Hi, we need a front security bezel for our tower server: a lockable door over the drive bays that lets the fans breathe. These machines stand in small offices where anyone can walk up and pull a drive. The owner unlocks it, swings it open at least 90 degrees and swaps a drive with the server running, or lifts the door off without tools. Unlocked, it should stay shut and open by hand with 30 N at most. Locked, it mustn't lift off, and should take a 100 N pull anywhere along its free edge. Both keys ship stowed inside. It carries our green badge mid-front and a part number you can read when it's open.

The chassis is fixed. Its front is 445 tall by 193 wide; match that within 1 mm, though small hardware may stand 3 mm out on the free side. Stand no more than 35 mm ahead of it, and stay under 400 g complete. On the left are two eyes, 409.6 mm apart and 4.25 behind the front, each taking a 3.4 x 1.5 finger from above, 7 deep. On the right are three slots, one near the middle and one near each corner, with edges 1.5 behind the front. Near the top sit a DisplayPort and two USB-A sockets (plug bodies 20 x 11 and 16 x 8), then a row at 6.8 pitch: switch, lamp, lamp, switch, all 3 mm proud. Those stay usable with the door locked.

The server makes 350 W and we allow the air 15 K. Keep at least 30% of the face open, but no 12 mm test finger gets through. Rooms reach 40 °C. Plastics are UL 94 V-0, except small pieces under 4 g. We'll make 40,000 a year. It comes free with the server, so cost matters a lot, but it's the face of the product. We're a plastics moulder and buy in metal parts. Keep to one side-moving core per mould, and to hand work at one small bench.

The designer's answer:

**What the pull and the heat ask for**

- A 100 N pull on the free edge, level with the lock, acts 191 mm from the hinge line. The lock's hook is 182 mm from it, so the hook takes 100 x 191 / 182 = 105 N.
- The same pull at a corner twists the door about the lock. The bottom corner is the farther one, 235 mm from the lock. The hinges, 410 mm apart, answer with about 100 x 235 / 410 = 57 N, one pulled and one pushed. I use 60 N.
- 350 W at 15 K needs 350 / (1.2 x 1005 x 15) = 0.019 m³/s, about 20 l/s.

**Hiding most of the drives, yet letting air in**

1. The door is one moulding in PC-ABS V-0, with 2.5 mm general walls. A perforated steel door loses on mass: 0.8 mm sheet, 445 x 193 and 30% open, weighs about 378 g and leaves 22 g for rim, hinges, lock and keys.
2. Each side field has 23 slots, and the centre fields above and below the badge have 10 each. The pitch is 18.2 mm and the slots are 10.4 mm wide, which keeps out a 12 mm finger. After bars, bands and rim, about 40% of the face is open.
3. A rear slat 5.8 mm wide stands in the depth of every slot and hides most of the drive behind it. A separate rear screen would do the same, but needs a second mould nearly as large. Because the slats are narrower than the slots, mould steel can reach through from the front, and one tool forms both layers.
4. Air enters the slots at about 0.019 / (0.4 x 0.086 m²) = 0.6 m/s. If it all had to pass the 2.1 mm gaps beside the slats, it would reach about 1.4 m/s, a dynamic pressure near 1 Pa.
5. Two kinked bars run the height of the door and come closest at the badge. Each has a ribbed channel behind it, with 1.5 mm flanges, to stiffen a face that is mostly slots.

**Swinging round a square chassis corner**

6. The pivots are steel. A moulded finger of the 3.4 x 1.5 mm that the eye admits would see 60 N x 3.5 mm / 1.275 mm³ = 165 MPa, far above what PC-ABS bears. Two identical brackets in 1.5 mm S355 carry the fingers. Both point down, so the door drops in and lifts off.
7. The pivot is 4.25 mm behind the rim, but the chassis corner is 4.6 mm from the pivot, so a flat rim would jam. The rim is eased by 1.2 mm over the last 10 mm, which puts its surface about 5.2 mm from the pivot. At 90 degrees the rim plane clears the chassis side by 2.5 mm.

**Holding the free edge**

8. A bought M12 tubular cam lock goes through the side wall, near the middle of the free edge. In the front face it would need to be some 25 mm long to reach behind the chassis slot, and would take air slots. Here an 8.5 mm barrel is enough.
9. The steel cam swings a quarter turn into the middle slot and hooks behind its edge, in line with the lock's axis, so a pull hardly turns it. The hook opens upward: its throat stops a lift after 1.5 mm, while the fingers need 7 mm to leave the eyes.
10. The lock's seat is 4 mm thick and the barrel's flats face the rim and the front, which leaves 4.65 mm of plastic between hole and rim. The wall is 4.2 mm thick at the rim over the middle 120 mm, with a brace on each side of the lock. The two slots beside it stop about 6 mm short of the edge.
11. Locking the corner slots too would hold the corners. A 400 mm rod of 3 mm steel adds only 22 g, but it also needs guides, two hooks and bench time. With one lock alone the corners stay weaker than the brief asks, so before the grille's mould is cut the lock must also work such a rod, with a hook in each corner slot, and the whole free edge must be shown to take 100 N. The model below still lacks the rod and its hooks, and their room beside the catches has to be worked out.
12. The corner slots also take two moulded spring catches. Each is about 20 mm long and tapers from 2.4 to 1.4 mm, with a 2.1 mm barb. Between 20 and 40 °C the door grows about 0.2 mm more in width than the steel chassis. The lead-in starts 0.8 mm inside the slot edge, which leaves 0.6 mm for hinge play and scatter, still to be measured.

**Ports, buttons and lamps through a locked door**

13. The windows are 21 x 12 mm for DisplayPort and 17 x 9 mm for USB-A, about 0.5 mm clear of each plug on every side.
14. One clear PC piece holds two lamp posts and two square buttons on 19 mm spring arms. Four loose pieces would each need a fixing. Black baffles in the grille keep the lamps' light apart.

**Keys, badge and part number**

15. A moulded holder behind the bottom band grips both keys, so they are reached only with the door open. The badge is a green frame round an air opening. The label sits behind the same band as the keys.

**How each piece is made**

- Grille: injection moulded, one cavity, one slide for the lock's seat and hole. It asks for 3 degree shut-offs through the slots, drafted ribs and cored screw bosses.
- Key holder: PC-ABS V-0, straight-pull mould, with a window over the barbs.
- Badge: ABS moulded in colour, so no painting.
- Light pipe: PC in a polished mould.
- Hinge bracket: progressive die, then zinc plate. At 80,000 a year the die is worth having. Inside bend radius 2.25 mm.
- Hook cam: DC01, pierced and blanked in one stroke, then zinc plate.
- Label: printed polyester film, cut on a steel-rule die.
- Bought: lock with nut, cam screw and two keys; six 3 x 8 thread-forming screws.

**Order at the bench**

1. Put the badge into the grille from the front.
2. Turn the grille face down, lay in the key holder, and heat-stake both.
3. Stick on the label.
4. Screw on the light pipe and both brackets.
5. Put the lock through the side wall. Tighten its nut with a slim 14 mm open spanner, then screw on the cam with its nose toward the top when locked.
6. Try the lock on a master chassis, press both buttons and clip in the keys.

**Check against the brief**

- Outline 445 x 193 mm: met at nominal size; moulding scatter and 0.5 mm of growth past the steel at 40 °C must share the 1 mm, still to be worked out. The lock head stands 1.5 mm out of 3. Depth: met, 30 of 35 mm at the badge.
- Mass: met, 364 g complete of 400; the rod makes it 364 + 22 = 386 g, which leaves 14 g for its hooks and guides, not yet weighed.
- Opens 90 degrees, lifts off without tools: met, 2.5 mm clear at the side and free after a 7 mm lift. A plug in its window blocks the swing; ask the buyer if it may be pulled.
- Cannot be lifted off when locked: met, stopped at 1.5 mm of 7.
- 100 N anywhere on the free edge: missed. Beside the lock I expect it to hold, with the edge gaping by up to 10 mm, still to be tested. At the far corners the wall starts to yield at the notch beside the lock from an estimated 27 N. This stays open until the rod and corner hooks are drawn and proved.
- Stays shut unlocked, opens under 30 N: to be tested; estimate 13 to 18 N.
- 30% open: met at the front face, about 40%; the slats behind leave 4.2 / 10.4 = 40% of that clear straight through, about 16% of the face. Ask the buyer which one the 30% means; if the second, narrow the slats. Temperature rise: to be tested in the server.
- 12 mm finger: to be tested. The slots are well under, but the DisplayPort window narrows only to 11.9 mm. Narrow it by more than the moulding scatter, yet pass the 11 mm plug.
- Ports, lamps and switches usable: to be tested. A pressed button tilts about 1.5 x 0.6 / 19 = 0.047, which over its 12 mm post is 0.6 mm at the window, past its 0.3 mm side play: widen the window upward, or it rubs. The sockets lie 24 mm deep; ask for the plugs' length.
- V-0: met by the grille and key holder if the PC-ABS grade is rated down to their 1 mm ribs; the badge, light pipe and label are under 4 g each.
- Keys and badge: met, clipped inside and set mid-front. Part number: the 25 x 12.7 mm label is drawn, its print not yet. One side core per mould: met, only the grille has one. One small bench: not shown; time the six steps for 40,000 a year.
- Cost: not costed; to be priced before release.
- The brackets begin to yield near 85 N at one finger, so leaning hard on the open door can bend them. Agree with the buyer what it must bear, then size the arms.

design.py (build123d, millimetres) builds the pieces and their assembly, and ends with product, the parts list, where each made piece names the folder of its shop programs. Its other words: bodies: what moves as one, the first standing still; joins: how the copies of a body hold; joints: a tree, each at 0 in the pose drawn; after: joints that move first; holds_by: the pair that keeps a setting, or hand, or load; order: each copy with the way it comes from, and how far; show: about six seconds of the product at work; stands: false if it is held, hung or bolted down; mounted: what a wall, door or bench holds; set: formed after fitting; comes_out: pulls right out; part_of: the larger machine; limbs: a latch, tab or flap that bends as part of its piece; yearly: how many are made in a year; spec: the ratings, loads, sizes and flows of such a product; tools: tool points with their payload.

FILE: design.py
import functools
import math

from build123d import *


# Grille: x runs to the port end, y to the hinge edge, z from the rim to the front.
LENGTH, WIDTH, DEPTH, CORNER_R, EDGE_R = 445, 193, 30, 3, 0.8
WALL = 2.5
CROWN, CROWN_Y = 10.3, 100  # the face falls by so much, so far from its middle
SIDE_LEAN, END_LEAN = 8, 2.5
LAND = 1.6  # upright band along the rim, for the gate
DRAFT, RIB_DRAFT, SHUT_OFF = 1, 0.6, 3
PLAY, FIT = 0.1, 0.2  # clearances; FIT, a side, takes up the scatter of two pieces
FLARE = 0.177  # the centre fields widen by this much a side for each mm from the badge
GROOVE_Y, GROOVE_Z, GROOVE_FALL, BEVEL = 28.4, 26.5, 0.049, 43  # foot of the bevelled X bars
PANEL_Y, PANEL_Z, PANEL_FALL = 27.5, 28.7, 0.021  # raised centre panel
PANEL_X, PANEL_SLOPE = 213.5, 30
PITCH, SLOT_W, SLOT_Z = 18.2, 10.4, 25
SIDE_SLOTS = [PITCH * i for i in range(-11, 12)]
CENTRE_SLOTS = [end * PITCH * (i + 0.5) for end in (-1, 1) for i in range(1, 11)]
SPINES = [end * PITCH * i for end in (-1, 1) for i in range(2, 11)]
SIDE_Y, SIDE_FLARE, CENTRE_Y = 32.8, 0.208, 25.6  # where the slots end at the X bars
SLAT_W, SLAT_Z, SLAT_T = 5.8, 22.3, 2.4  # rear slats, one in each slot
KNEE_Y, KNEE, SLAT_END_Z = 80.5, 38, 10.5  # they bend back into the side wall
NOTCH_Z, NOTCH_R = 13.5, 1.2  # foot of the notch that each slot makes in that wall
FLANGE_T, FLANGE_Z, FLANGE_FALL, RIB_T = 1.5, 19, 0.028, 1  # channel behind each X bar
END_RIB_L, END_RIB_Z, CORNER_RIB_Y, STORE_RIB_Y, CROSS_RIB_X, CROSS_RIB_Z = 24, 4, 71, 32.4, 211.4, 7
NAME_X, NAME_W, NAME_DEEP = -205.5, 9, 0.3
PORT_X = 204
PORTS = [(44, 12, 21, 1.5), (14, 9, 17, 0.5), (-4.5, 9, 17, 0.5)]
LAMP_Y, LAMP_PITCH, LAMP_D = -39.8, 6.8, 2.6
BUTTON, BUTTON_TRAVEL, BUTTON_PLAY, BUTTON_ARM = 3.8, 0.6, 0.3, 19  # the UID and power buttons stand proud by their travel, on spring arms
VENT_X, VENT_L, VENT_W, VENT_PITCH, VENTS = 216.9, 5.4, 3.4, 5.2, 20  # in the top end
INTAKE_L, LIP_Z = 63, 19.5  # window in the bottom end, which the key holder screens
RELIEF, RELIEF_W = 1.2, 10  # the rim is eased along the hinge edge, to swing round the server's corner
SPINE_T, SPINE_H, GUSSET_L = 1.4, 5, 26  # ribs behind the centre panel's slats, and at the lock, the catches and the hinge bosses
BOSS_D, BOSS_Z, PILOT_D, PILOT_DEEP = 6, 12.5, 2.4, 7.3
CATCH_Y, CATCH_T, CATCH_TIP, CATCH_R = 86, 2.4, 1.4, 2  # tapered hooks that keep the unlocked door shut
CATCH_Z, CATCH_BARB, CATCH_OPEN = -1.2, 2.1, 6  # the edge of the server's slot, 1.5 behind the rim, keeps them bent by 0.3
CATCH_LEAD = 0.8  # the lead-in starts so far inside that edge, for the hinge's play, scatter and warmth
STUD_D, STAKE_D, STAKE_H, POST_D = 2, 3.6, 0.8, 3.4  # heat stakes

BADGE_W, BADGE_L, BADGE_T, BADGE_BORDER = 16.6, 59, 1.8, 4.1
BADGE_LIP, BADGE_LIP_H, BADGE_LIP_L = 1.1, 4.5, 36  # the lips stop short of the staking tips
BADGE_STUDS = 14, 43  # apart along x and y

PIPE_T, PIPE_W, PIPE_NECK = 1.8, 8, 1.2
FRAME_W, FRAME_X, FRAME_Y = 2.4, 4.2, 16.5  # bars of the light pipe
INLET_L, BAFFLE_L, BAFFLE_Z = 7.5, 12, 13.5  # posts reach to the server's lamps and switches, with black walls between them
PIPE_SCREWS = [(0, -19.3), (-3.5, 19.3)]  # one is offset, so that the pipe fits one way only

SHEET, BEND_R, PUNCH_R = 1.5, 2.25, 0.8
HINGE_X, HINGE_Y = 204.8, 77
FOOT_L, FOOT_W, SCREW_PITCH, SCREW_HOLE = 18.4, 8, 9.2, 3.4
ARM_Y, ARM_H, ARM_W, ARM_JOG, JOG_Z = 7.1, 17.5, 9, 5.4, (5, 12.5)
BLADE_Y = WIDTH / 2 - HINGE_Y  # the finger lies flush with the rim, so that the door can swing
FINGER_W, FINGER_L, FINGER_TIP, FINGER_TAPER = 3.4, 7, 1.8, 2.5  # to the server maker's own eyes

SCREW_D, SCREW_L, SCREW_WASHER, SCREW_HEAD, SCREW_HEAD_H = 3, 8, 7.6, 5.4, 2.7

LOCK_X, LOCK_Z, LOCK_HEAD, LOCK_HEAD_H = 12, 10, 17, 1.5
LOCK_WALL, LOCK_ROOM = 7, 13  # how far from the edge two slots and their slats end
LOCK_BOSS, LOCK_SEAT_T, NUT_ROOM = 18, 4, 16.8  # upright seats for the head and the nut
BEAM_T, BEAM_L = 4.2, 120  # the lock edge's wall is so thick at the rim over that length, and runs out toward the corners
LOCK_D, LOCK_FLATS, LOCK_L = 12, 10.5, 8.5  # M12 x 0.75 cam lock with two flats
NUT_AF, NUT_H, PLUG_D, PLUG_HEAD, TAIL_D, TAIL_FLATS, CAM_SCREW_L = 14, 2.2, 8.5, 10, 5.5, 4.2, 5
CAM_R, CAM_REACH, CAM_GRIP, CAM_NOSE, CAM_THROAT, CAM_BACK = 5.2, 17, 12, 5, 1.5, 8.5  # the hook pulls in line with the axis and opens upward, so that it stops a lift off the hinges

KEY_D, KEY_BORE, KEY_BARREL, BOW_L, BOW_W, BOW_T = 6, 4.4, 9.5, 28, 14, 1.5
KEY_X, KEY_Y, KEY_PITCH = -209, 27, 7.3  # between the tips of the two stowed keys
HOLDER_Z, HOLDER_T, HOLDER_L, HOLDER_W, HOLDER_RIB, HOLDER_EDGE = 18.5, 2, 61, 21.3, 1.2, 9.3
HOLDER_STUDS = [*[(-199.5, y) for y in (27.5, 16, -27.5)], (KEY_X, -16)]
JAW_Y, JAW_L, JAW_T, JAW_TIP, JAW_LEAN = -21, 12, 1.7, 1.2, 0.55  # a jaw hooks over the middle of each bow
JAW_BARB, JAW_HOLD, JAW_LEAD, JAW_PRESS, JAW_OPEN = 1.1, 50, 40, 0.15, 4.6  # it is drawn into the bow's edge by what it presses
GUARD_X, GUARD_L, CHEEK_PITCH = 7.7, 4, 18  # a guard stands behind each jaw, and a cheek at each side of it

LABEL_X, LABEL_Y, LABEL_W, LABEL_L, LABEL_R, LABEL_T = -203.2, 46.7, 12.7, 25, 1.5, 0.1  # to lie flat behind the panel


def tan(degrees):
    return math.tan(math.radians(degrees))


def cos(degrees):
    return math.cos(math.radians(degrees))


def panel_z(x):
    return PANEL_Z - PANEL_FALL * abs(x)


def on_panel(x, y, under):
    """A place at the bottom end, so far under the sloping centre panel."""
    return Pos(x, y, panel_z(x) - under) * Rot(0, -math.degrees(math.atan(PANEL_FALL)), 0)


LOW, HIGH = (Align.CENTER, Align.CENTER, Align.MIN), (Align.CENTER, Align.CENTER, Align.MAX)
WALL_Y = WIDTH / 2 + LAND * tan(SIDE_LEAN)
BACK_Z = SLAT_Z - SLAT_T
BACK_KNEE_Y = KNEE_Y - SLAT_T * tan(KNEE / 2)
SLAT_BACK = [(0, BACK_Z), (BACK_KNEE_Y, BACK_Z), (BACK_KNEE_Y + (BACK_Z - SLAT_END_Z) / tan(KNEE), SLAT_END_Z)]
CATCHES = [SIDE_SLOTS[0], SIDE_SLOTS[-1]]
CATCH_ROOT = SLAT_Z - (CATCH_Y - KNEE_Y) * tan(KNEE)
CATCH_FOOT = BACK_Z - (CATCH_Y - CATCH_T - BACK_KNEE_Y) * tan(KNEE)
BADGE_Z = DEPTH - BADGE_T
LAMPS = [LAMP_PITCH * (i - 1.5) for i in range(4)]
HINGE_SCREWS = [(end * HINGE_X + side * SCREW_PITCH / 2, HINGE_Y) for end in (-1, 1) for side in (-1, 1)]
BOSSES = HINGE_SCREWS + [(PORT_X + x, LAMP_Y + y) for x, y in PIPE_SCREWS]
LOCK_SEAT = Pos(LOCK_X, -WIDTH / 2, LOCK_Z) * Rot(90, 0, 0)
CAM_Z = -LOCK_L - PLAY - SHEET
KEY_L, KEY_Z = KEY_BARREL + BOW_L, -HOLDER_T - BOW_W / 2
JAW_X, JAW_Z = KEY_PITCH / 2 + BOW_T / 2, -HOLDER_T - BOW_W + JAW_PRESS
JAW_FACE = [(JAW_X + JAW_LEAN, -HOLDER_T), (JAW_X, JAW_Z), (JAW_X - JAW_BARB, JAW_Z - JAW_BARB / tan(JAW_HOLD))]
ARM_X = FOOT_L / 2 - ARM_W
BLADE_X = ARM_X + ARM_JOG
FOOT = [(ARM_X, -FOOT_W / 2), (-FOOT_L / 2, -FOOT_W / 2), (-FOOT_L / 2, FOOT_W / 2), (FOOT_L / 2, FOOT_W / 2)]
FINGER = [(BLADE_X - FINGER_L + FINGER_TAPER, FINGER_W / 2), (BLADE_X - FINGER_L, FINGER_TIP / 2)]
BLADE = [(BLADE_X + ARM_W, -BLADE_Y), *[(x, FINGER_W / 2 - BLADE_Y - y) for x, y in FINGER], *[(x, FINGER_W / 2 - BLADE_Y + y) for x, y in FINGER[::-1]], (BLADE_X, FINGER_W - BLADE_Y)]
CAM = [(CAM_REACH, -CAM_BACK, 4), (CAM_REACH, -CAM_THROAT, 10), (CAM_REACH - 1, CAM_NOSE, 1), (CAM_GRIP + 1, CAM_NOSE, PUNCH_R), (CAM_GRIP, CAM_NOSE - 2.5, 2),
       (CAM_GRIP, -CAM_THROAT, 1), (CAM_R, -CAM_THROAT, 2), (CAM_R, CAM_R, 4), (-CAM_R, CAM_R, 5), (-CAM_R, -CAM_BACK, 8)]  # x, y, radius; the nose has a lead-in


def bow_tie(y, z, rise, lean, flare=FLARE, fall=0):
    """A solid whose waist has its edge at y, z; it widens by flare and sinks by fall toward both ends."""
    with BuildPart() as tie:
        with BuildSketch(Plane.YZ):
            Polygon((-WIDTH, z), (y, z), (y + rise * tan(lean), z + rise), (-WIDTH, z + rise), align=None)
        extrude(amount=0.6 * LENGTH, dir=(1, flare, -fall))
        split(bisect_by=Plane.XZ, keep=Keep.BOTTOM)
        mirror(about=Plane.XZ)
        mirror(about=Plane.YZ)
    return tie.part


def comb(places, width, z, lean, foot=0, radius=0):
    """Bars across the grille, so wide at height z, and wider toward the front by lean; their foot may be rounded."""
    back, front = (width / 2 + (level - z) * tan(lean) for level in (foot, DEPTH + 1))
    with BuildPart() as bars:
        with BuildSketch(Plane.XZ) as section:
            with Locations(*[(x, 0) for x in places]):
                Polygon((-back, foot), (back, foot), (front, DEPTH + 1), (-front, DEPTH + 1), align=None)
            if radius:
                fillet(section.vertices().group_by(Axis.Y)[0], radius)
        extrude(amount=WIDTH, both=True)
    return bars.part


def lengthwise(*half):
    """A section, given from the middle to one side, that runs the whole length."""
    with BuildPart() as prism:
        with BuildSketch(Plane.YZ):
            Polygon(*half, align=None)
        extrude(amount=LENGTH / 2, both=True)
        mirror(about=Plane.XZ)
    return prism.part


def flatted(d, flats, grow=0):
    """A round section with two flats, which carries torque."""
    with BuildSketch() as section:
        Circle(d / 2 + grow)
        Rectangle(flats + 2 * grow, 2 * d, mode=Mode.INTERSECT)
    return section.sketch


def posts(button, lamp):
    """Sections of the light pipe's posts: square buttons at the ends, round lamps between."""
    with BuildSketch() as sections:
        with Locations(*[(0, y) for y in LAMPS[::3]]):
            Rectangle(button, button)
        with Locations(*[(0, y) for y in LAMPS[1:3]]):
            Circle(lamp / 2)
    return sections.sketch


def arch(width):
    """The outline of a seat of the lock: round about its axis, and drafted down to the rim."""
    foot = width / 2 / cos(SHUT_OFF) + LOCK_Z * tan(SHUT_OFF)
    side = Vector(width / 2, 0).rotate(Axis.Z, SHUT_OFF)
    with BuildSketch() as outline:
        with BuildLine():
            ThreePointArc(side, (0, width / 2), (-side.X, side.Y))
            Polyline((-side.X, side.Y), (-foot, -LOCK_Z), (foot, -LOCK_Z), side)
        make_face()
    return LOCK_SEAT * outline.sketch


def stud(length, staked):
    """A heat stake that points to -z through a plate of that thickness: with its head, or as moulded."""
    with BuildPart() as stake:
        reach = length if staked else length + 1.08 * STAKE_H * (STAKE_D / STUD_D) ** 2
        Cone(STUD_D / 2 - reach * tan(RIB_DRAFT), STUD_D / 2, reach, align=HIGH)
        if staked:
            with Locations((0, 0, -length)):
                Cylinder(STAKE_D / 2, STAKE_H, align=HIGH)
    return stake.part


def valley(inset=0):
    """The hollow between the bevels of the X bars."""
    return bow_tie(GROOVE_Y + inset * tan(BEVEL / 2), GROOVE_Z - inset, 20, 90 - BEVEL, fall=GROOVE_FALL)


@functools.cache
def form(inset):
    """The grille's solid shape, so far under its outer skin."""
    upright = (Align.CENTER, Align.MIN)
    with BuildPart() as panel:
        add(bow_tie(PANEL_Y - inset, PANEL_Z - inset, -16, -DRAFT, fall=PANEL_FALL))
        with BuildSketch(Plane.XZ):
            Trapezoid(2 * (PANEL_X + panel_z(PANEL_X) * tan(PANEL_SLOPE) - inset / cos(PANEL_SLOPE)), DEPTH, 90 - PANEL_SLOPE, align=upright)
        extrude(amount=WIDTH, both=True, mode=Mode.INTERSECT)
    with BuildPart() as solid:
        with BuildSketch(Plane.YZ):
            Trapezoid(2 * (WALL_Y - inset / cos(SIDE_LEAN)), DEPTH + 1, 90 - SIDE_LEAN, align=upright)
        extrude(amount=LENGTH, both=True)
        with BuildSketch(Plane.XZ):
            Trapezoid(LENGTH - 2 * inset, DEPTH + 1, 90 - END_LEAN, align=upright)
        extrude(amount=WIDTH, both=True, mode=Mode.INTERSECT)
        fillet(solid.edges().group_by(Axis.Z)[1], CORNER_R - inset)
        Box(2 * LENGTH, WIDTH, 3 * DEPTH, mode=Mode.INTERSECT)
        tray = solid.part
        with BuildSketch(Plane.YZ.offset(-LENGTH)):
            with BuildLine():
                edge = DEPTH - CROWN - inset
                Bezier((-CROWN_Y, edge), (0, edge + 2 * CROWN), (CROWN_Y, edge))
                Polyline((CROWN_Y, edge), (CROWN_Y, -1), (-CROWN_Y, -1), (-CROWN_Y, edge))
            make_face()
        extrude(amount=2 * LENGTH, dir=(1, 0, 0), mode=Mode.INTERSECT)
        if not inset:
            fillet(solid.faces().sort_by(Axis.Z)[-1].edges(), EDGE_R)
        add(valley(inset), mode=Mode.SUBTRACT)
        add(panel.part & tray)
    return solid.part


@functools.cache
def outside():
    """The skin, with the boss under the lock's head."""
    return form(0) + extrude(arch(LOCK_BOSS), LOCK_SEAT_T, dir=(0, 1, 0))


@functools.cache
def room():
    """The hollow behind the skin."""
    with BuildPart() as hollow:
        add(form(WALL))
        with BuildSketch(), Locations((0, -WIDTH / 2)):  # the lock edge is a beam
            Polygon((-LENGTH / 2, 0), (LENGTH / 2, 0), (LENGTH / 2, WALL - 1), (LOCK_X + BEAM_L / 2, BEAM_T), (LOCK_X - BEAM_L / 2, BEAM_T), (-LENGTH / 2, WALL - 1), align=None)
        extrude(amount=DEPTH, dir=(0, tan(RIB_DRAFT), 1), mode=Mode.SUBTRACT)
        extrude(Pos(0, LOCK_SEAT_T, 0) * arch(NUT_ROOM), WALL, dir=(0, 1, 0))
        with BuildSketch(Plane.XY.offset(LIP_Z)):  # blunt lips
            add(end_openings(VENT_X - VENT_L / 2 - 1, 3, 2 * FIT))
        extrude(amount=-2 * WALL, taper=-SHUT_OFF)
        with BuildSketch(Plane.XY.offset(RIB_T)), Locations((KEY_X - GUARD_X - 2 * FIT, KEY_Y + JAW_Y)):  # a rib guards the key holder's outer jaw
            Rectangle(2 * WALL, SPINE_T, align=(Align.MAX, Align.CENTER))
        extrude(amount=BOSS_Z, taper=-RIB_DRAFT, mode=Mode.SUBTRACT)
    return hollow.part


def relief():
    """What is taken off the rim along the hinge edge."""
    with BuildPart() as wedge:
        with BuildSketch(Plane.YZ), Locations((WIDTH / 2, 0)):
            Polygon((-RELIEF_W, 0), (RELIEF_W, 0), (0, RELIEF), align=None)
        extrude(amount=LENGTH, both=True)
    return wedge.part


def end_openings(x, length, less=0):
    """Vents in the top end, and the intake in the bottom one."""
    with BuildSketch() as openings:
        with Locations((x, 0)), GridLocations(0, VENT_PITCH, 1, VENTS):
            Rectangle(length, VENT_W - less)
        with Locations((-x, 0)):
            Rectangle(length, INTAKE_L - less)
    return openings.sketch


@functools.cache
def windows():
    """What is cut into the skin from the front."""
    with BuildPart() as cuts:
        with BuildSketch(Plane.XY.offset(SLOT_Z)):  # ports and lamps
            for y, w, length, r in PORTS:
                with Locations((PORT_X, y)):
                    RectangleRounded(w, length, r)
            with Locations((PORT_X, LAMP_Y)):
                add(posts(BUTTON + 2 * BUTTON_PLAY, LAMP_D + 2 * FIT))
        extrude(amount=BACK_Z - SLOT_Z, taper=DRAFT)
        with BuildSketch(Plane.XY.offset(SLOT_Z)):
            add(end_openings(VENT_X, VENT_L))
        extrude(amount=BOSS_Z - SLOT_Z, taper=SHUT_OFF)
        with Locations(on_panel(NAME_X, 0, NAME_DEEP)):  # name panel
            Box(NAME_W, 2 * (CENTRE_Y + FLARE * (-NAME_X - NAME_W)), 1, align=LOW)
        with Locations((0, 0, BADGE_Z)):  # seat of the badge
            Box(BADGE_W + 2 * FIT, BADGE_L + 2 * FIT, BADGE_T, align=LOW)
        with BuildSketch(Plane.XY.offset(BADGE_Z)):  # its window, wider for the lips, and holes for the stakes
            Rectangle(BADGE_W - 2 * (BADGE_BORDER - FIT), 2 * (PANEL_Y - WALL - FIT))
            Rectangle(BADGE_W - 2 * (BADGE_BORDER - BADGE_LIP - FIT), BADGE_LIP_L + 2 * FIT)
            with GridLocations(*BADGE_STUDS, 2, 2):
                Circle(STUD_D / 2 + FIT)
        extrude(amount=-WALL)
    return cuts.part


@functools.cache
def slots():
    """The air slots, each down to the back of its rear slat."""
    with BuildPart() as side:
        add(lengthwise(*SLAT_BACK, (WIDTH / 2, SLAT_END_Z), (WIDTH / 2, DEPTH), (0, DEPTH)))
        add(bow_tie(SIDE_Y, BACK_Z - 1, 20, -DRAFT, SIDE_FLARE), mode=Mode.SUBTRACT)
        with BuildSketch(), Locations((PITCH / 2, -WIDTH / 2)):  # the wall stays whole round the lock
            Rectangle(2 * PITCH, 2 * LOCK_WALL)
        extrude(amount=DEPTH + 1, taper=SHUT_OFF, mode=Mode.SUBTRACT)
        add(comb(SIDE_SLOTS, SLOT_W, SLOT_Z, SHUT_OFF, NOTCH_Z, NOTCH_R), mode=Mode.INTERSECT)
    with BuildPart() as centre:
        add(valley())
        split(bisect_by=Plane.XY.offset(SLAT_Z))
        add(bow_tie(CENTRE_Y, BACK_Z, 10, DRAFT))
        add(comb(CENTRE_SLOTS, SLOT_W, SLOT_Z, SHUT_OFF), mode=Mode.INTERSECT)
    return Part([*side.solids(), *centre.solids()])


def lock_hole():
    """Its flats lie toward the rim and the face, which leaves the most wall there."""
    return extrude(LOCK_SEAT * Rot(0, 0, 90) * flatted(LOCK_D, LOCK_FLATS, PLAY), -LOCK_SEAT_T)


def catch():
    """A spring hook that runs back from a rear slat and thins toward its barb: 30 degrees to push shut, 45 to pull open."""
    neck = CATCH_Y + (CATCH_ROOT - CATCH_Z) * tan(SHUT_OFF)
    nose, land, lead = neck + CATCH_BARB, 0.5, CATCH_BARB + CATCH_LEAD
    tip = CATCH_Z - CATCH_BARB - land - lead / tan(30)
    foot = Vector(CATCH_T - CATCH_Y, CATCH_FOOT)
    slat = foot + Vector(CATCH_R, CATCH_R * tan(KNEE))
    with BuildPart() as hook:
        with BuildSketch(Plane.YZ) as side:
            Polygon((-CATCH_Y, CATCH_ROOT), (-neck, CATCH_Z), (-nose, CATCH_Z - CATCH_BARB), (-nose, CATCH_Z - CATCH_BARB - land), (lead - nose, tip),
                    (lead - nose + land, tip), (CATCH_TIP - neck, CATCH_Z), foot, slat, align=None)
            fillet(side.vertices().sort_by_distance(foot)[0], CATCH_R)
        extrude(amount=SLAT_W, both=True)
        with BuildSketch(Plane.XY.offset(SLAT_Z)):
            Rectangle(SLAT_W, WIDTH)
        extrude(amount=tip - SLAT_Z, taper=RIB_DRAFT, mode=Mode.INTERSECT)
    return hook.part


@functools.cache
def rear_slats():
    """A narrow slat in the depth of each slot hides the drives, and lets the air round it."""
    end = WIDTH / 2 - 2
    with BuildPart() as slats:
        add(lengthwise(*SLAT_BACK, (end, SLAT_END_Z), (end, NOTCH_Z), (KNEE_Y + (SLAT_Z - NOTCH_Z) / tan(KNEE), NOTCH_Z), (KNEE_Y, SLAT_Z), (0, SLAT_Z)))
        add(bow_tie(SIDE_Y - FLANGE_T / 3, BACK_Z - 1, 5, 0, SIDE_FLARE), mode=Mode.SUBTRACT)
        with Locations((PITCH / 2, -WIDTH / 2, 0)):  # two end short of the lock
            Box(2 * PITCH, 2 * LOCK_ROOM, DEPTH, align=LOW, mode=Mode.SUBTRACT)
        with Locations(*[(x, -CATCH_Y, 0) for x in CATCHES]):  # two end in the catches
            Box(PITCH, 10, DEPTH, align=(Align.CENTER, Align.MAX, Align.MIN), mode=Mode.SUBTRACT)
        add(comb(SIDE_SLOTS, SLAT_W, SLAT_Z, -RIB_DRAFT), mode=Mode.INTERSECT)
        with Locations((PITCH / 2, SLAT_T - KNEE_Y, BACK_Z)):  # a tie carries the short ones
            Box(2 * PITCH, SLAT_T, SLAT_T, align=LOW)
        with Locations(*[(x, 0) for x in CATCHES]):
            add(catch())
        add(comb(CENTRE_SLOTS, SLAT_W, SLAT_Z, -RIB_DRAFT) & bow_tie(CENTRE_Y + FLANGE_T / 2, BACK_Z, SLAT_T, 0))
    return slats.part

@functools.cache
def ribs(staked):
    """What stands behind the skin: end ribs, gussets, baffles, spines, bosses, posts, and a ribbed channel under each X bar."""
    rib_x = (LENGTH - END_RIB_L) / 2
    root = RIB_T + 2 * (DEPTH - END_RIB_Z) * tan(RIB_DRAFT)
    with BuildPart() as cross:
        add(bow_tie(SIDE_Y - FLANGE_T / 3, FLANGE_Z + 0.3, 20, 0, SIDE_FLARE, FLANGE_FALL))
        add(bow_tie(CENTRE_Y + FLANGE_T / 3, 0, 50, 0), mode=Mode.SUBTRACT)
        add(comb([PITCH / 2 * (i + 0.5) for i in range(-21, 21)], RIB_T, BOSS_Z, RIB_DRAFT), mode=Mode.INTERSECT)
    with BuildPart() as spines:
        add(bow_tie(CENTRE_Y + FLANGE_T / 2, PANEL_Z - WALL - SPINE_H, WALL + SPINE_H, 0, fall=PANEL_FALL))
        add(comb(SPINES, SPINE_T, BACK_Z, RIB_DRAFT), mode=Mode.INTERSECT)
    with BuildPart() as braces:  # one at each side of the lock
        with BuildSketch(Plane.YZ), Locations((-WIDTH / 2, 0)):
            Polygon((0, 0), (2 * GUSSET_L, DEPTH), (0, DEPTH), align=None)
        extrude(amount=2 * PITCH, both=True)
        add(comb([-PITCH / 2, 1.5 * PITCH], SPINE_T, BACK_Z, RIB_DRAFT), mode=Mode.INTERSECT)
    with BuildPart() as inner:
        with BuildSketch(Plane.XY.offset(DEPTH)):
            with GridLocations(2 * rib_x, 2 * CORNER_RIB_Y, 2, 2):
                Rectangle(END_RIB_L, root)
            with Locations((-rib_x, STORE_RIB_Y), (-rib_x, -STORE_RIB_Y)):
                Rectangle(END_RIB_L, root)
        extrude(amount=END_RIB_Z - DEPTH, taper=RIB_DRAFT)
        with BuildSketch(Plane.XY.offset(DEPTH)):
            with Locations((CROSS_RIB_X, 0)):
                Rectangle(root, 2 * CORNER_RIB_Y)
            with Locations((-CROSS_RIB_X, 0)), GridLocations(0, CORNER_RIB_Y + STORE_RIB_Y, 1, 2):
                Rectangle(root, CORNER_RIB_Y - STORE_RIB_Y)
        extrude(amount=CROSS_RIB_Z - DEPTH, taper=RIB_DRAFT)
        feet = [(x, CORNER_RIB_Y) for x, y in HINGE_SCREWS]
        for places, length, z in ((feet, GUSSET_L, BOSS_Z),  # gussets of the hinge bosses
                                  (feet, HINGE_Y - FOOT_W / 2 - CORNER_RIB_Y - PLAY, BOSS_Z - SHEET),  # stops that square the brackets
                                  ([(x, CATCH_T - CATCH_Y) for x in CATCHES], CATCH_Y - CATCH_T - CORNER_RIB_Y, CATCH_FOOT)):  # gussets of the catches
            with BuildSketch(Plane.XY.offset(z)), Locations(*places):
                Rectangle(SPINE_T, length, align=(Align.CENTER, Align.MIN))
            extrude(amount=DEPTH - z, taper=-RIB_DRAFT)
        with BuildSketch(Plane.XY.offset(DEPTH)), Locations((CROSS_RIB_X, LAMP_Y)), GridLocations(0, LAMP_PITCH, 1, 3):  # baffles between the lamps
            Rectangle(BAFFLE_L, RIB_T + 2 * (DEPTH - BAFFLE_Z) * tan(RIB_DRAFT), align=(Align.MAX, Align.CENTER))
        extrude(amount=BAFFLE_Z - DEPTH, taper=RIB_DRAFT)
        for y, flare in ((SIDE_Y + 0.3, SIDE_FLARE), (CENTRE_Y - 0.3 + FLANGE_T, FLARE)):
            add(bow_tie(y, FLANGE_Z, 20, RIB_DRAFT, flare, FLANGE_FALL) - bow_tie(y - FLANGE_T, FLANGE_Z - 1, 22, -RIB_DRAFT, flare, FLANGE_FALL))
        with Locations(*[(x, y, BOSS_Z) for x, y in BOSSES]):
            Cone(BOSS_D / 2, BOSS_D / 2 + 15 * tan(RIB_DRAFT), 15, align=LOW)
            Cone(PILOT_D / 2 + PILOT_DEEP * tan(RIB_DRAFT), PILOT_D / 2, PILOT_DEEP, align=LOW, mode=Mode.SUBTRACT)
        with Locations(*[(x, y, HOLDER_Z) for x, y in HOLDER_STUDS]):
            Cone(POST_D / 2, POST_D / 2 + 10 * tan(RIB_DRAFT), 10, align=LOW)
            add(stud(HOLDER_T, staked))
        add([cross.part, spines.part, braces.part])
        add(form(WALL / 2), mode=Mode.INTERSECT)
    return inner.part


def make_grille(staked=True):
    with BuildPart() as grille:
        add(outside())
        add(room(), mode=Mode.SUBTRACT)
        add(relief(), mode=Mode.SUBTRACT)
        add(windows(), mode=Mode.SUBTRACT)
        add(lock_hole(), mode=Mode.SUBTRACT)
        add(ribs(staked))
        add(slots(), mode=Mode.SUBTRACT)
        add(rear_slats())
    return grille.part


def make_badge(staked=True):
    opening = BADGE_W - 2 * BADGE_BORDER
    with BuildPart() as badge:
        with BuildSketch():
            RectangleRounded(BADGE_W, BADGE_L, 0.6)
            Rectangle(opening, BADGE_L - 2 * BADGE_BORDER, mode=Mode.SUBTRACT)
        extrude(amount=BADGE_T)
        chamfer(badge.edges().group_by(Axis.Z)[-1], 0.4)
        with BuildSketch(), GridLocations(opening + BADGE_LIP, 0, 2, 1):  # lips that line the window
            Rectangle(BADGE_LIP, BADGE_LIP_L)
        extrude(amount=-BADGE_LIP_H, taper=RIB_DRAFT)
        with GridLocations(*BADGE_STUDS, 2, 2):
            add(stud(BADGE_Z - panel_z(BADGE_W / 2) + WALL, staked))
    return badge.part


def make_light_pipe():
    """An open frame between two lugs: the lamps hang on thin necks, which keep their light apart, and each button on a spring arm."""
    with BuildPart() as pipe:
        with BuildSketch():
            with BuildLine():
                fold = -BUTTON_ARM - FRAME_W
                half = [(0, LAMPS[3]), (fold, LAMPS[3]), (fold, FRAME_Y), (FRAME_X, FRAME_Y)]
                FilletPolyline(*half, *[(x, -y) for x, y in half[::-1]], radius=FRAME_W)
            trace(line_width=FRAME_W)
            with Locations(*[(0, y) for y in LAMPS[1:3]]):
                Rectangle(FRAME_X, PIPE_NECK, align=(Align.MIN, Align.CENTER))
            add(posts(BUTTON, LAMP_D))
            with Locations(*PIPE_SCREWS):
                Circle(PIPE_W / 2)
                Circle(SCREW_HOLE / 2, mode=Mode.SUBTRACT)
        extrude(amount=-PIPE_T)
        for face in posts(BUTTON, LAMP_D).faces():  # to the front, and to the server's lamps and switches
            proud = BUTTON_TRAVEL if abs(face.center().Y) > LAMP_PITCH else 0
            extrude(face, panel_z(PORT_X) - BOSS_Z + proud, taper=RIB_DRAFT)
            extrude(Pos(0, 0, -PIPE_T) * face, -INLET_L, taper=RIB_DRAFT)
    return pipe.part


def make_key_holder():
    """Its origin lies between the keys' tips, on the face that meets the grille's posts."""
    under = Plane.XY.offset(-HOLDER_T)
    land = JAW_FACE[-1][1] - FIT
    tip = land - JAW_BARB / tan(JAW_LEAD)
    with BuildPart() as jaws:  # they snap over the bows' edges
        with BuildSketch(Plane.XZ.offset(-JAW_Y)):
            Polygon(*JAW_FACE, (JAW_X - JAW_BARB, land), (JAW_X, tip), (JAW_X + JAW_TIP, tip), (JAW_X + JAW_LEAN + JAW_T, -HOLDER_T), align=None)
            mirror(about=Plane.YZ)
        extrude(amount=JAW_L, both=True)
        with BuildSketch(under), Locations((0, JAW_Y)):
            Rectangle(HOLDER_W, JAW_L)
        extrude(amount=tip, taper=RIB_DRAFT, mode=Mode.INTERSECT)
    with BuildPart() as cheeks:  # the jaws press the bows against them
        with BuildSketch(under), Locations((0, JAW_Y)), GridLocations(0, CHEEK_PITCH, 1, 2):
            Rectangle(KEY_PITCH - BOW_T, HOLDER_RIB + FIT)
        extrude(amount=tip + HOLDER_T, taper=RIB_DRAFT)
        chamfer(cheeks.edges().filter_by(Axis.Y).group_by(Axis.Z)[0], 1.5)
    with BuildPart() as holder:
        with BuildSketch():
            with Locations((-HOLDER_EDGE, -KEY_Y)):
                RectangleRounded(HOLDER_W, HOLDER_L, 1.5, align=(Align.MIN, Align.CENTER))
            with Locations((-1.5, -KEY_BARREL / 2 - 1)):  # open behind the barrels
                RectangleRounded(2 * KEY_D, KEY_BARREL - 2, 1, mode=Mode.SUBTRACT)
            with Locations((-GUARD_X, JAW_Y)):  # passes the grille's guard
                Rectangle(GUARD_L, SPINE_T + 1, align=(Align.MAX, Align.CENTER), mode=Mode.SUBTRACT)
            with Locations((0, JAW_Y)):  # window over the barbs
                Rectangle(2 * (JAW_X + JAW_LEAN), JAW_L + 2, mode=Mode.SUBTRACT)
            with Locations(*[(x - KEY_X, y - KEY_Y) for x, y in HOLDER_STUDS]):
                Circle(STUD_D / 2 + FIT, mode=Mode.SUBTRACT)
        extrude(amount=-HOLDER_T)
        with BuildSketch(under), Locations((0, FIT)):  # wall at the keys' tips, with its gusset
            Rectangle(KEY_PITCH + KEY_D, HOLDER_RIB, align=(Align.CENTER, Align.MIN))
            Rectangle(HOLDER_RIB, 2.5 * HOLDER_RIB, align=(Align.CENTER, Align.MIN))
        extrude(amount=-BOW_W / 2 - 1, taper=RIB_DRAFT)
        split(bisect_by=Plane((0, 2 * HOLDER_RIB, KEY_Z - 1), z_dir=(0, -2, 1)))
        with BuildSketch(under):  # seats of the barrels, low ribs outside the bows and a stop behind them
            with Locations((0, -0.6)), GridLocations(KEY_PITCH, 0, 2, 1):
                Rectangle(HOLDER_RIB, 2.6)
            with Locations((0, JAW_Y)), GridLocations(2 * (JAW_X + FIT) + HOLDER_RIB, CHEEK_PITCH, 2, 2):
                Rectangle(HOLDER_RIB, 2)
            with Locations((0, -KEY_L - FIT)):
                Rectangle(2 * JAW_X, HOLDER_RIB, align=(Align.CENTER, Align.MAX))
        extrude(amount=(KEY_D - BOW_W) / 2 + PLAY, taper=RIB_DRAFT)
        with BuildSketch(under), Locations((GUARD_X, JAW_Y)):  # guard of the inner jaw
            Rectangle(HOLDER_RIB + FIT, JAW_L / 2, align=(Align.MIN, Align.CENTER))
            Rectangle(GUARD_L, HOLDER_RIB + FIT, align=(Align.MIN, Align.CENTER))
        extrude(amount=tip + HOLDER_T, taper=RIB_DRAFT)
        add([jaws.part, cheeks.part])
    return holder.part


def make_hinge_bracket():
    """The foot lies on z = 0, the arm stands up at -y, and its finger is the pivot in the server's eye."""
    low, high = SHEET + BEND_R, ARM_H - SHEET - BEND_R
    with BuildPart() as outline:
        with BuildSketch() as foot:
            Polygon(*FOOT, (FOOT_L / 2, -BLADE_Y), (ARM_X, -BLADE_Y), align=None)
            fillet(foot.vertices(), PUNCH_R)
            with GridLocations(SCREW_PITCH, 0, 2, 1):
                Circle(SCREW_HOLE / 2, mode=Mode.SUBTRACT)
        extrude(amount=low)
        with BuildSketch(Plane.XZ) as arm:
            edge = [(ARM_X, low), (ARM_X, JOG_Z[0]), (BLADE_X, JOG_Z[1]), (BLADE_X, high)]
            Polygon(*edge, *[(x + ARM_W, z) for x, z in edge[::-1]], align=None)
            fillet(arm.vertices().filter_by_position(Axis.Y, *JOG_Z), 2 * SHEET)
        extrude(amount=BLADE_Y)
        with BuildSketch(Plane.XY.offset(high)) as blade:
            Polygon(*BLADE, (BLADE_X, 0), (BLADE_X + ARM_W, 0), align=None)
            fillet(blade.vertices(), PUNCH_R)
        extrude(amount=ARM_H)
    with BuildPart() as bracket:
        with BuildSketch(Plane.YZ):
            with BuildLine():
                y, z = -ARM_Y - SHEET / 2, ARM_H - SHEET / 2
                FilletPolyline((FOOT_W, SHEET / 2), (y, SHEET / 2), (y, z), (-2 * BLADE_Y, z), radius=BEND_R + SHEET / 2)
            trace(line_width=SHEET)
        extrude(amount=FOOT_L, both=True)
        add(outline.part, mode=Mode.INTERSECT)
    return bracket.part


def make_hook_cam():
    with BuildPart() as cam:
        with BuildSketch() as outline:
            Polygon(*[(x, y) for x, y, r in CAM], align=None)
            for x, y, r in CAM:
                fillet(outline.vertices().sort_by_distance((x, y, 0))[0], r)
            add(flatted(TAIL_D, TAIL_FLATS, PLAY), mode=Mode.SUBTRACT)
        extrude(amount=SHEET)
    return cam.part


def make_label():
    with BuildPart() as label:
        with BuildSketch():
            RectangleRounded(LABEL_W, LABEL_L, LABEL_R)
        extrude(amount=LABEL_T)
    return label.part


def make_lock_barrel():
    with BuildPart() as barrel:
        Cylinder(LOCK_HEAD / 2, LOCK_HEAD_H, align=LOW)
        chamfer(barrel.edges().group_by(Axis.Z)[-1], 1)
        extrude(flatted(LOCK_D, LOCK_FLATS), amount=-LOCK_L)
        with Locations((0, 0, LOCK_HEAD_H)):
            CounterBoreHole((PLUG_D + PLAY) / 2, (PLUG_HEAD + PLAY) / 2, 1 + PLAY / 2)
    return barrel.part


def make_lock_plug():
    with BuildPart() as plug:
        with Locations((0, 0, LOCK_HEAD_H)):
            Cylinder(PLUG_HEAD / 2, 1, align=HIGH)
            Cylinder(PLUG_D / 2, LOCK_HEAD_H + LOCK_L + PLAY, align=HIGH)
        with BuildSketch(Plane.XY.offset(LOCK_HEAD_H)):  # keyway
            Circle(KEY_D / 2 + PLAY)
            Rectangle(KEY_D / 2 + 0.8, 1.4, align=(Align.MIN, Align.CENTER))
            Circle(KEY_BORE / 2 - PLAY, mode=Mode.SUBTRACT)
        extrude(amount=-4.5, mode=Mode.SUBTRACT)
        with BuildSketch(Plane.XY.offset(CAM_Z + SHEET)):
            add(flatted(TAIL_D, TAIL_FLATS))
        extrude(amount=2 * PLAY - SHEET)
        with Locations((0, 0, CAM_Z)):
            Cylinder(SCREW_D / 2, CAM_SCREW_L + 1, align=LOW, mode=Mode.SUBTRACT)
    return plug.part


def make_lock_nut():
    with BuildPart() as nut:
        with BuildSketch():
            RegularPolygon(NUT_AF / 2, 6, major_radius=False)
            Circle(LOCK_D / 2, mode=Mode.SUBTRACT)
        extrude(amount=-NUT_H)
    return nut.part


def make_screw(length):
    """Washer head with a six-lobe T10 recess."""
    with BuildPart() as screw:
        Cylinder(SCREW_HEAD / 2, SCREW_HEAD_H, align=LOW)
        fillet(screw.edges().group_by(Axis.Z)[-1], 1)
        Cylinder(SCREW_WASHER / 2, 0.7, align=LOW)
        Cylinder(SCREW_D / 2, length, align=HIGH)
        with BuildSketch(Plane.XY.offset(SCREW_HEAD_H)):
            Circle(1.4)
            with PolarLocations(1.5, 6):
                Circle(0.5, mode=Mode.SUBTRACT)
        extrude(amount=-1.4, mode=Mode.SUBTRACT)
    return screw.part


def make_key():
    """Tubular key with its tip at the origin and its bow toward -z."""
    with BuildPart() as key:
        with BuildSketch(Plane.YZ) as bow:
            with Locations((0, 1 - KEY_BARREL)):
                Rectangle(BOW_W, BOW_L + 1, align=(Align.CENTER, Align.MAX))
            fillet(bow.vertices().group_by(Axis.Y)[0], 3)
            with Locations((0, 4.5 - KEY_L)):
                Circle(2, mode=Mode.SUBTRACT)
        extrude(amount=BOW_T / 2, both=True)
        for face in (-BOW_T / 2, BOW_T / 2):  # ribbed grip
            with BuildSketch(Plane.YZ.offset(face)), Locations((0, -KEY_BARREL - 9)), GridLocations(2.6, 0, 5, 1):
                SlotOverall(11, 1.4, rotation=90)
            extrude(amount=0.25, both=True, mode=Mode.SUBTRACT)
        Cylinder(KEY_D / 2, KEY_BARREL, align=HIGH)
        with Locations((0, 0, -KEY_BARREL)):
            Sphere(KEY_D / 3)
        Cylinder(KEY_BORE / 2, 5, align=HIGH, mode=Mode.SUBTRACT)
        with Locations((0, KEY_D / 2, 0)):  # nib that drives the plug
            Box(1.2, 1.2, 1.6, align=HIGH)
        with PolarLocations(KEY_D / 2, 4, start_angle=45):  # cuts for the pins
            Cylinder(0.5, 1.8, align=HIGH, mode=Mode.SUBTRACT)
    return key.part


STAND = Pos(0, 0, WIDTH / 2 + LOCK_HEAD_H) * Rot(90, 0, 0)
REAR = Rot(180, 0, 0)
LOCK = STAND * LOCK_SEAT * Rot(0, 0, -90)  # locked
PIPE = STAND * Pos(PORT_X, LAMP_Y, BOSS_Z)
HOLDER = STAND * Pos(KEY_X, KEY_Y, HOLDER_Z)
KEY_PLACES = [HOLDER * Pos(side * KEY_PITCH / 2, 0, KEY_Z) * Rot(-90, 0, 0) for side in (-1, 1)]

if __name__ == "__main__":
    bracket, screw, key = make_hinge_bracket(), make_screw(SCREW_L), make_key()
    assembly = Compound(children=[
        STAND * make_grille(),  # Grille-1
        STAND * Pos(0, 0, BADGE_Z) * make_badge(),  # Badge-1
        PIPE * make_light_pipe(),  # Light pipe-1
        HOLDER * make_key_holder(),  # Key holder-1
        *[STAND * Pos(end * HINGE_X, HINGE_Y, BOSS_Z) * REAR * bracket for end in (-1, 1)],  # Hinge bracket
        *[STAND * Pos(x, y, BOSS_Z - SHEET) * REAR * screw for x, y in HINGE_SCREWS],  # Screw
        *[STAND * Pos(PORT_X + x, LAMP_Y + y, BOSS_Z - PIPE_T) * REAR * screw for x, y in PIPE_SCREWS],  # Screw
        LOCK * make_lock_barrel(),  # Lock barrel-1
        LOCK * make_lock_plug(),  # Lock plug-1
        LOCK * Pos(0, 0, -LOCK_SEAT_T) * make_lock_nut(),  # Lock nut-1
        LOCK * Pos(0, 0, CAM_Z) * make_hook_cam(),  # Hook cam-1
        LOCK * Pos(0, 0, CAM_Z) * REAR * make_screw(CAM_SCREW_L),  # Cam screw-1
        *[place * key for place in KEY_PLACES],  # Key
        STAND * on_panel(LABEL_X, LABEL_Y, WALL) * REAR * make_label(),  # Label-1
    ])

LOCK_NAME = "tubular cam lock M12 x 8.5, quarter turn, key out at both ends"
LOCK_OUT = Plane(LOCK).z_dir
BUTTON_TURN = math.degrees(BUTTON_TRAVEL / BUTTON_ARM)
BACK, FRONT = Vector(0, 1, 0), Vector(0, -1, 0)
BRACKETS, SCREWS, KEYS = ["Hinge bracket-1", "Hinge bracket-2"], [f"Screw-{i + 1}" for i in range(len(BOSSES))], ["Key-1", "Key-2"]

product = {
    "name": "Tower server front security bezel",
    "yearly": 40000,
    "part_of": "tower server",
    "pieces": {
        "Grille": {"folder": "grille", "material": "PC-ABS V0", "finish": "#2b2e35 plastic", "set": True},
        "Badge": {"folder": "badge", "material": "ABS", "finish": "#05b5a0 plastic", "set": True},
        "Light pipe": {"folder": "light_pipe", "material": "PC", "finish": "clear"},
        "Key holder": {"folder": "key_holder", "material": "PC-ABS V0", "finish": "black plastic"},
        "Hinge bracket": {"folder": "hinge_bracket", "material": "structural steel S355", "finish": "zinc steel"},  # its cold-forming strip grade S355MC
        "Hook cam": {"folder": "hook_cam", "material": "steel DC01", "finish": "zinc steel"},
        "Label": {"folder": "label", "material": "PET", "finish": "white plastic"},
        "Screw": {"bought": "thread-forming screw for plastics 3 x 8, washer head, T10", "material": "steel", "finish": "zinc steel", "grams": 0.9,
                  "threads": [{"male": True, "d": SCREW_D, "pitch": -1.1, "from": [0, 0, 0], "to": [0, 0, -SCREW_L]}]},
        "Cam screw": {"bought": "washer head screw M3 x 5, T10, with locking patch", "material": "steel", "finish": "zinc steel", "grams": 0.8,
                      "threads": [{"male": True, "d": SCREW_D, "pitch": 0.5, "from": [0, 0, 0], "to": [0, 0, -CAM_SCREW_L]}]},
        "Lock barrel": {"bought": LOCK_NAME, "material": "zinc die-cast", "finish": "black paint", "grams": 5,
                        "threads": [{"male": True, "d": LOCK_D, "pitch": 0.75, "from": [0, 0, 0], "to": [0, 0, -LOCK_L]}]},
        "Lock plug": {"bought": LOCK_NAME, "material": "zinc die-cast", "finish": "chrome", "grams": 3.5,
                      "threads": [{"male": False, "d": SCREW_D, "pitch": 0.5, "from": [0, 0, CAM_Z + 2 * PLAY], "to": [0, 0, CAM_Z + CAM_SCREW_L + 1]}]},
        "Lock nut": {"bought": "serrated thin panel nut M12 x 0.75, 14 across flats", "material": "steel", "finish": "zinc steel", "grams": 1,
                     "threads": [{"male": False, "d": LOCK_D, "pitch": 0.75, "from": [0, 0, 0], "to": [0, 0, -NUT_H]}]},
        "Key": {"bought": "tubular key 6 mm, sold with the cam lock", "material": "zinc die-cast", "finish": "nickel", "grams": 5},
    },
    "bodies": {"door": [], "plug": ["Lock plug-1", "Hook cam-1", "Cam screw-1"], "key 1": ["Key-1"], "key 2": ["Key-2"]},

    "joins": [["Badge-1", "Grille-1", "stake"], ["Grille-1", "Key holder-1", "stake"], ["Label-1", "Grille-1", "glue"]],
    "joints": [
        {"name": "lock", "type": "hinge", "on": "door", "moves": "plug", "at": LOCK.position, "axis": -LOCK_OUT, "range": [0, 90], "holds_by": ["Lock barrel-1", "Lock plug-1"]},
        *[{"name": f"key {n}", "type": "slide", "on": "door", "moves": f"key {n}", "at": place.position, "axis": BACK, "range": [0, 30], "comes_out": True,
           "after": {f"jaw {n}": JAW_OPEN}, "holds_by": [f"Key-{n}", "Key holder-1"]} for n, place in enumerate(KEY_PLACES, 1)],  # the bow itself pushes the jaw aside
    ],
    "limbs": [  # each bends along its length and at its root; the server's slots push the catches aside
        *[{"name": f"jaw {n}", "of": "Key holder-1", "box": [[side * JAW_X - JAW_T - 1, JAW_Y - JAW_L / 2 - FIT, -HOLDER_Z], [side * JAW_X + JAW_T + 1, JAW_Y + JAW_L / 2 + FIT, -HOLDER_T - PLAY]],
           "at": (HOLDER * Pos(side * (JAW_X + JAW_LEAN + JAW_T / 2), JAW_Y, -HOLDER_T)).position, "axis": [0, 0, -side], "range": [0, JAW_OPEN]} for n, side in ((1, -1), (2, 1))],
        *[{"name": name, "of": "Grille-1", "box": [[x - SLAT_W, -CATCH_Y - 2 * CATCH_BARB, -DEPTH], [x + SLAT_W, CATCH_T + 1 - CATCH_Y, CATCH_FOOT - 1]],
           "at": (STAND * Pos(x, CATCH_T / 2 - CATCH_Y, CATCH_FOOT)).position, "axis": [1, 0, 0], "range": [0, CATCH_OPEN]} for name, x in zip(("bottom catch", "top catch"), CATCHES)],
        *[{"name": name, "of": "Light pipe-1", "box": [[PLAY - BUTTON_ARM, y - BUTTON / 2 - FIT, -DEPTH], [BUTTON / 2 + FIT, y + BUTTON / 2 + FIT, DEPTH]],
           "at": (PIPE * Pos(-BUTTON_ARM, y, -PIPE_T / 2)).position, "axis": [0, 0, 1], "range": [0, BUTTON_TURN]} for name, y in zip(("power button", "UID button"), LAMPS[::3])],
    ],
    "order": [
        {"put": ["Grille-1"]},
        {"put": ["Badge-1"], "from": FRONT, "travel": 15},
        {"put": ["Key holder-1"], "from": BACK, "travel": 30},
        {"put": ["Label-1"], "from": BACK, "travel": 35},
        {"put": ["Light pipe-1"], "from": BACK, "travel": 35},
        {"put": BRACKETS, "from": BACK, "travel": 25},
        {"put": SCREWS, "from": BACK, "travel": 35},
        {"put": ["Lock barrel-1", "Lock plug-1"], "from": LOCK_OUT, "travel": 20},
        {"put": ["Lock nut-1"], "path": [LOCK_OUT * -7, BACK * 25]},
        {"put": ["Hook cam-1"], "path": [LOCK_OUT * -3, BACK * 25]},
        {"put": ["Cam screw-1"], "path": [LOCK_OUT * -7, BACK * 25]},
        {"put": KEYS, "from": BACK, "travel": 25},
    ],
    "show": [{"move": {"power button": BUTTON_TURN}, "seconds": 0.3}, {"move": {"power button": 0}, "seconds": 0.3},
             {"move": {"jaw 2": JAW_OPEN}, "seconds": 0.3}, {"move": {"key 2": 30}, "seconds": 0.9}, {"move": {"lock": 90}, "seconds": 1.5},
             {"move": {"lock": 0}, "seconds": 1.5}, {"move": {"key 2": 0}, "seconds": 0.9}, {"move": {"jaw 2": 0}, "seconds": 0.3}],
    "stands": False,
    "mounted": [*BRACKETS, "Grille-1"],  # it hangs by the fingers, rests on the rim and is kept by the catches; locked, by the hook cam too
    "spec": {"size": [LENGTH, None, WIDTH], "grams": 364,
             "loads": [{"on": "Hook cam-1", "newtons": 100, "way": BACK, "at": (LOCK * Pos(CAM_GRIP, 0, CAM_Z + SHEET / 2)).position},  # one pull on the locked door, at its two ends
                       {"on": "Grille-1", "newtons": 100, "way": FRONT, "at": (STAND * Pos(-2 * PITCH, WALL / 2 - WIDTH / 2, WALL)).position}],
             "swap": {"pull": FRONT, "grip": "Grille-1", "release": "lock", "tools": False},  # unlock with the key, swing open, lift off the eyes, then pull away
             "air": {"in": FRONT, "watts": 350, "rise": 15}},  # the server's heat; the bezel makes none
}
